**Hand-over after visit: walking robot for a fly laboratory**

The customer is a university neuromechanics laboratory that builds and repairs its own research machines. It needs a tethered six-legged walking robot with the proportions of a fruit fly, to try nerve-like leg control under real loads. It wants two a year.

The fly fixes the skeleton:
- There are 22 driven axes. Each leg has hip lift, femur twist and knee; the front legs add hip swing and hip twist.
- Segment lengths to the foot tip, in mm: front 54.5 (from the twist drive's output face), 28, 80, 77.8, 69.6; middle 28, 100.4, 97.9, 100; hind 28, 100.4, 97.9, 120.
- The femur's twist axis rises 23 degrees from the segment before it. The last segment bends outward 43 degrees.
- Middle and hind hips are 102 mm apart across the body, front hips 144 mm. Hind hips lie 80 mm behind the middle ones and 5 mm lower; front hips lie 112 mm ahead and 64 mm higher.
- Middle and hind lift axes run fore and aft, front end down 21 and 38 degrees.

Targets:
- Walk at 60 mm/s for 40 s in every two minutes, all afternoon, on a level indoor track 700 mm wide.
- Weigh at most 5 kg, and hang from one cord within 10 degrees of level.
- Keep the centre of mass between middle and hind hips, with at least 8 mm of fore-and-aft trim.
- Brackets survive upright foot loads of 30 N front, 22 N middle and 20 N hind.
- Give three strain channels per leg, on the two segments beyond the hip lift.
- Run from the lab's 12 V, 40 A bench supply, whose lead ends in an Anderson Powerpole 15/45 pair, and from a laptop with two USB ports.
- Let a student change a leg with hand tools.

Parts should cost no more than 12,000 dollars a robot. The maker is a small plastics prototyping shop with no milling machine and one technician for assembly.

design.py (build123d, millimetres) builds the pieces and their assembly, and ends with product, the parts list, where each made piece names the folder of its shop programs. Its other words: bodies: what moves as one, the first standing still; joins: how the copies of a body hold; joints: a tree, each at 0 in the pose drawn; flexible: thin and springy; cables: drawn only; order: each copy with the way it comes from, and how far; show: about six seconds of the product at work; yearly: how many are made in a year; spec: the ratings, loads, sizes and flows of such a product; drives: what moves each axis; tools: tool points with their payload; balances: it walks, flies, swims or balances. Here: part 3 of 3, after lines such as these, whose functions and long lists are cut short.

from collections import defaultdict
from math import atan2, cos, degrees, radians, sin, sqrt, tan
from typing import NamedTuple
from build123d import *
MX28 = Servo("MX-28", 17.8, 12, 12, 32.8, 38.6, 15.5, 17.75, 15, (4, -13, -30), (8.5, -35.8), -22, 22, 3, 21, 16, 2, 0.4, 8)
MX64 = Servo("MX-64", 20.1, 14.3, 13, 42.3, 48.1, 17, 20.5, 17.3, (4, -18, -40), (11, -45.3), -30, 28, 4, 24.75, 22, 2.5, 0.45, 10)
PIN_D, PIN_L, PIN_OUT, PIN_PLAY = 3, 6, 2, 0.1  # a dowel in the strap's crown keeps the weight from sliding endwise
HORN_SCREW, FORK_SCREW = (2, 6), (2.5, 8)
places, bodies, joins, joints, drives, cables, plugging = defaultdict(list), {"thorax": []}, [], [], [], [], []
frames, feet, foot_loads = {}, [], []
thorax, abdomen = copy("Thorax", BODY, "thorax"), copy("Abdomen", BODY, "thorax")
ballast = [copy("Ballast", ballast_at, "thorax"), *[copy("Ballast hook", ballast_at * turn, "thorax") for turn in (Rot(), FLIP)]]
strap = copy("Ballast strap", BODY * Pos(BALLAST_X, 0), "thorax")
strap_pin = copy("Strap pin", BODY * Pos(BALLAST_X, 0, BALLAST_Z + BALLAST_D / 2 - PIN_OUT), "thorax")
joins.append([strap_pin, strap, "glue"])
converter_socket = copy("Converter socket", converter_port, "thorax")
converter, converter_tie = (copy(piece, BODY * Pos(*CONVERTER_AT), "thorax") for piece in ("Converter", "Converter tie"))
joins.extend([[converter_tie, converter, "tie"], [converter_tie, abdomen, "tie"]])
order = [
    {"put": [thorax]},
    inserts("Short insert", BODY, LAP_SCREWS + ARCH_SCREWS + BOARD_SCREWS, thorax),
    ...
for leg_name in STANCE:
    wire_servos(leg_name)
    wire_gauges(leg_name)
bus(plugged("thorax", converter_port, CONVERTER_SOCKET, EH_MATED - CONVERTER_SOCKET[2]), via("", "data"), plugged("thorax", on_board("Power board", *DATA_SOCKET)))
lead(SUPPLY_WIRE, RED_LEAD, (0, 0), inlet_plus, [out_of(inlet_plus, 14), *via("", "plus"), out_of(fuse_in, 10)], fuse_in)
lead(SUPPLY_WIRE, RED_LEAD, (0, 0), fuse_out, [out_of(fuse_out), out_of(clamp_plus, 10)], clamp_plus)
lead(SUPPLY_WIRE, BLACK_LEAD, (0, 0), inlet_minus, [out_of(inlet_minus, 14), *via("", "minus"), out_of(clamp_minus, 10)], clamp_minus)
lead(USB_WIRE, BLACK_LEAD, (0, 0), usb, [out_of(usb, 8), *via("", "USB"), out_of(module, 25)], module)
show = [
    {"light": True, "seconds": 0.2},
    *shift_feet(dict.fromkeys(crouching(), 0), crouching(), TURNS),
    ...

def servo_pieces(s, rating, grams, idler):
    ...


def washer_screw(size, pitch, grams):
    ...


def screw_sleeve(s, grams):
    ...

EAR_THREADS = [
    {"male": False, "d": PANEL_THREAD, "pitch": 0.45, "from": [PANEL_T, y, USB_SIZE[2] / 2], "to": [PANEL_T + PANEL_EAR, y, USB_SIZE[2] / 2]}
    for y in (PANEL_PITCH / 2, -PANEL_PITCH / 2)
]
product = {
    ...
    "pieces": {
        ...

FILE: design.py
        "Bus plug": {"bought": "Molex SPOX 5264 keyed plug, 3 poles", "material": "PA6", "finish": "white plastic", "grams": 0.3},
        "Bus socket": {"bought": "Molex SPOX 5267 board socket, 3 poles", "material": "PA6", "finish": "#f0d8c8 plastic", "grams": 0.3},

        "Leg socket": {"bought": "JST VH board socket, 3 poles, 10 A", "material": "PA6", "finish": "#f0c0a0 plastic", "grams": 1},
        "Leg plug": {"bought": "JST VH keyed plug, 3 poles, 10 A", "material": "PA6", "finish": "#f0c0a0 plastic", "grams": 1},
        "Lead splice": {"bought": "three solder splices 10 A in glue-lined heat-shrink sleeve", "material": "polyolefin", "finish": "black plastic", "grams": 1.5},
        "Signal socket": {"bought": "JST PH board socket, 5 poles", "material": "PA6", "finish": "black plastic", "grams": 0.3},
        "Signal plug": {"bought": "JST PH keyed plug, 5 poles", "material": "PA6", "finish": "black plastic", "grams": 0.2},
        "Strain gauge": {"bought": "foil strain gauge, tee rosette 2 x 1000 ohm, with terminal strip", "finish": "#7d5f48 plastic", "grams": 0.02},
        "Converter socket": {"bought": "Robotis U2D2 USB to serial converter 5 V", "finish": "white plastic", "grams": 0.3},
        "Converter plug": {"bought": "JST EH keyed plug EHR-3, 3 poles", "material": "PA6", "finish": "white plastic", "grams": 0.2},
        "Power terminal": {"bought": "screw terminal block, 2 poles, 10.16 mm, 16 mm2, 76 A a pole", "material": "PA6", "finish": "#6fbf86 plastic", "grams": 16},
        "Fuse holder": {"bought": "in-line holder for an ATO blade fuse to 40 A, with 10 AWG leads and a screw tab", "material": "PA6", "finish": "black plastic", "grams": 8},
        "Main fuse": {"bought": "ATO blade fuse 32 V 30 A", "material": "PA6", "finish": "#3c7a4e plastic", "grams": 1.4},
        "Ballast": {"bought": "hooked laboratory weight 1000 g", "material": "steel", "finish": "black paint", "grams": 998},
        "Ballast hook": {"bought": "hooked laboratory weight 1000 g", "material": "steel", "finish": "zinc steel", "grams": 1},
        "Converter": {"bought": "Robotis U2D2 USB to serial converter 5 V", "material": "PC", "finish": "#dcd8dc plastic", "grams": 9},
        "Supply inlet": {"bought": "Anderson Powerpole 15/45 power plug, bonded pair with 10 AWG contacts, 12 V 55 A", "material": "PC", "finish": "black plastic", "grams": 5},
        "USB socket": {"bought": "USB lead with type C panel socket 5 V with two tapped ears", "material": "PVC", "finish": "white plastic", "grams": 8, "threads": EAR_THREADS},
        "Converter tie": {"bought": "cable tie 2.5 x 100, nylon, 80 N", "material": "pa66", "finish": "black plastic", "grams": 0.3, "flexible": True},
        "Horn screw": washer_screw(HORN_SCREW, 0.4, 0.3),
        "Fork screw": washer_screw(FORK_SCREW, 0.45, 0.6),
        "Fork sleeve": screw_sleeve(MX64, 0.23),
        "Knee sleeve": screw_sleeve(MX28, 0.15),
        "Inlet screw": {"bought": "TAPPING 2.2x13", "finish": "stainless steel"},
        "Holder screw": {"bought": "ISO7045 M3x8", "finish": "stainless steel"},
        "Panel screw": {"bought": "ISO4762 M2.5x8", "finish": "stainless steel"},
        "Flange screw": {"bought": "ISO4762 M2.5x8", "finish": "stainless steel"},
        "Femur screw": {"bought": "ISO4762 M2.5x10", "finish": "stainless steel"},
        "Idler screw": {"bought": "ISO7045 M3x10", "finish": "stainless steel"},
        "Lap screw": {"bought": "ISO7045 M3x8", "finish": "stainless steel"},
        "Body screw": {"bought": "ISO7045 M3x12", "finish": "stainless steel"},
        "Power board screw": {"bought": "ISO7045 M3x10", "finish": "stainless steel"},
        "Reader board screw": {"bought": "ISO4762 M3x14", "finish": "stainless steel"},
        "Strap bolt": {"bought": "ISO4762 M3x20", "finish": "stainless steel"},
        "Board screw": {"bought": "TAPPING 2.2x6.5", "finish": "stainless steel"},
        "Seat screw": {"bought": "ISO10642 M3x12", "finish": "stainless steel"},
        "Foot stud": {"bought": "ROD M4x14"},
        "Flange nut": {"bought": "ISO4032 M2.5"},
        "Strap pin": {"bought": f"ISO2338 {PIN_D}x{PIN_L}"},
        "Strap nut": {"bought": "ISO10511 M3"},
        "Washer": {"bought": "ISO7089 M3"},
        "Short insert": {"bought": "INSERT M3x5"},
        "Long insert": {"bought": "INSERT M3x6"},
        "Foot insert": {"bought": "INSERT M4x6"},
        "Power board spacer": {"bought": "round spacer M3 x 4, bore 3.2, outside 6, nylon", "material": "pa6", "finish": "black plastic", "grams": 0.09},
        "Reader board spacer": {"bought": "round spacer M3 x 8, bore 3.2, outside 6, nylon", "material": "pa6", "finish": "black plastic", "grams": 0.18},
        **servo_pieces(MX28, "12 V 1.4 A, 2.5 N m, 193:1, 12-bit encoder", (66.8, 4, 3, 0.7), "HN07-I101"),
        **servo_pieces(MX64, "12 V 4.1 A, 6 N m, 200:1, 12-bit encoder", (116.8, 8, 6, 1.1), "HN05-I101"),
    },
    "bodies": bodies,
    "joins": joins,
    "joints": joints,
    "drives": drives,
    "tools": feet,
    "balances": True,  # it walks, and its legs yield without power
    "cables": cables,
    "order": order,
    "show": show,
    "spec": {
        "grams": 4200,
        "volts": 12,
        "loads": foot_loads,
    },
}
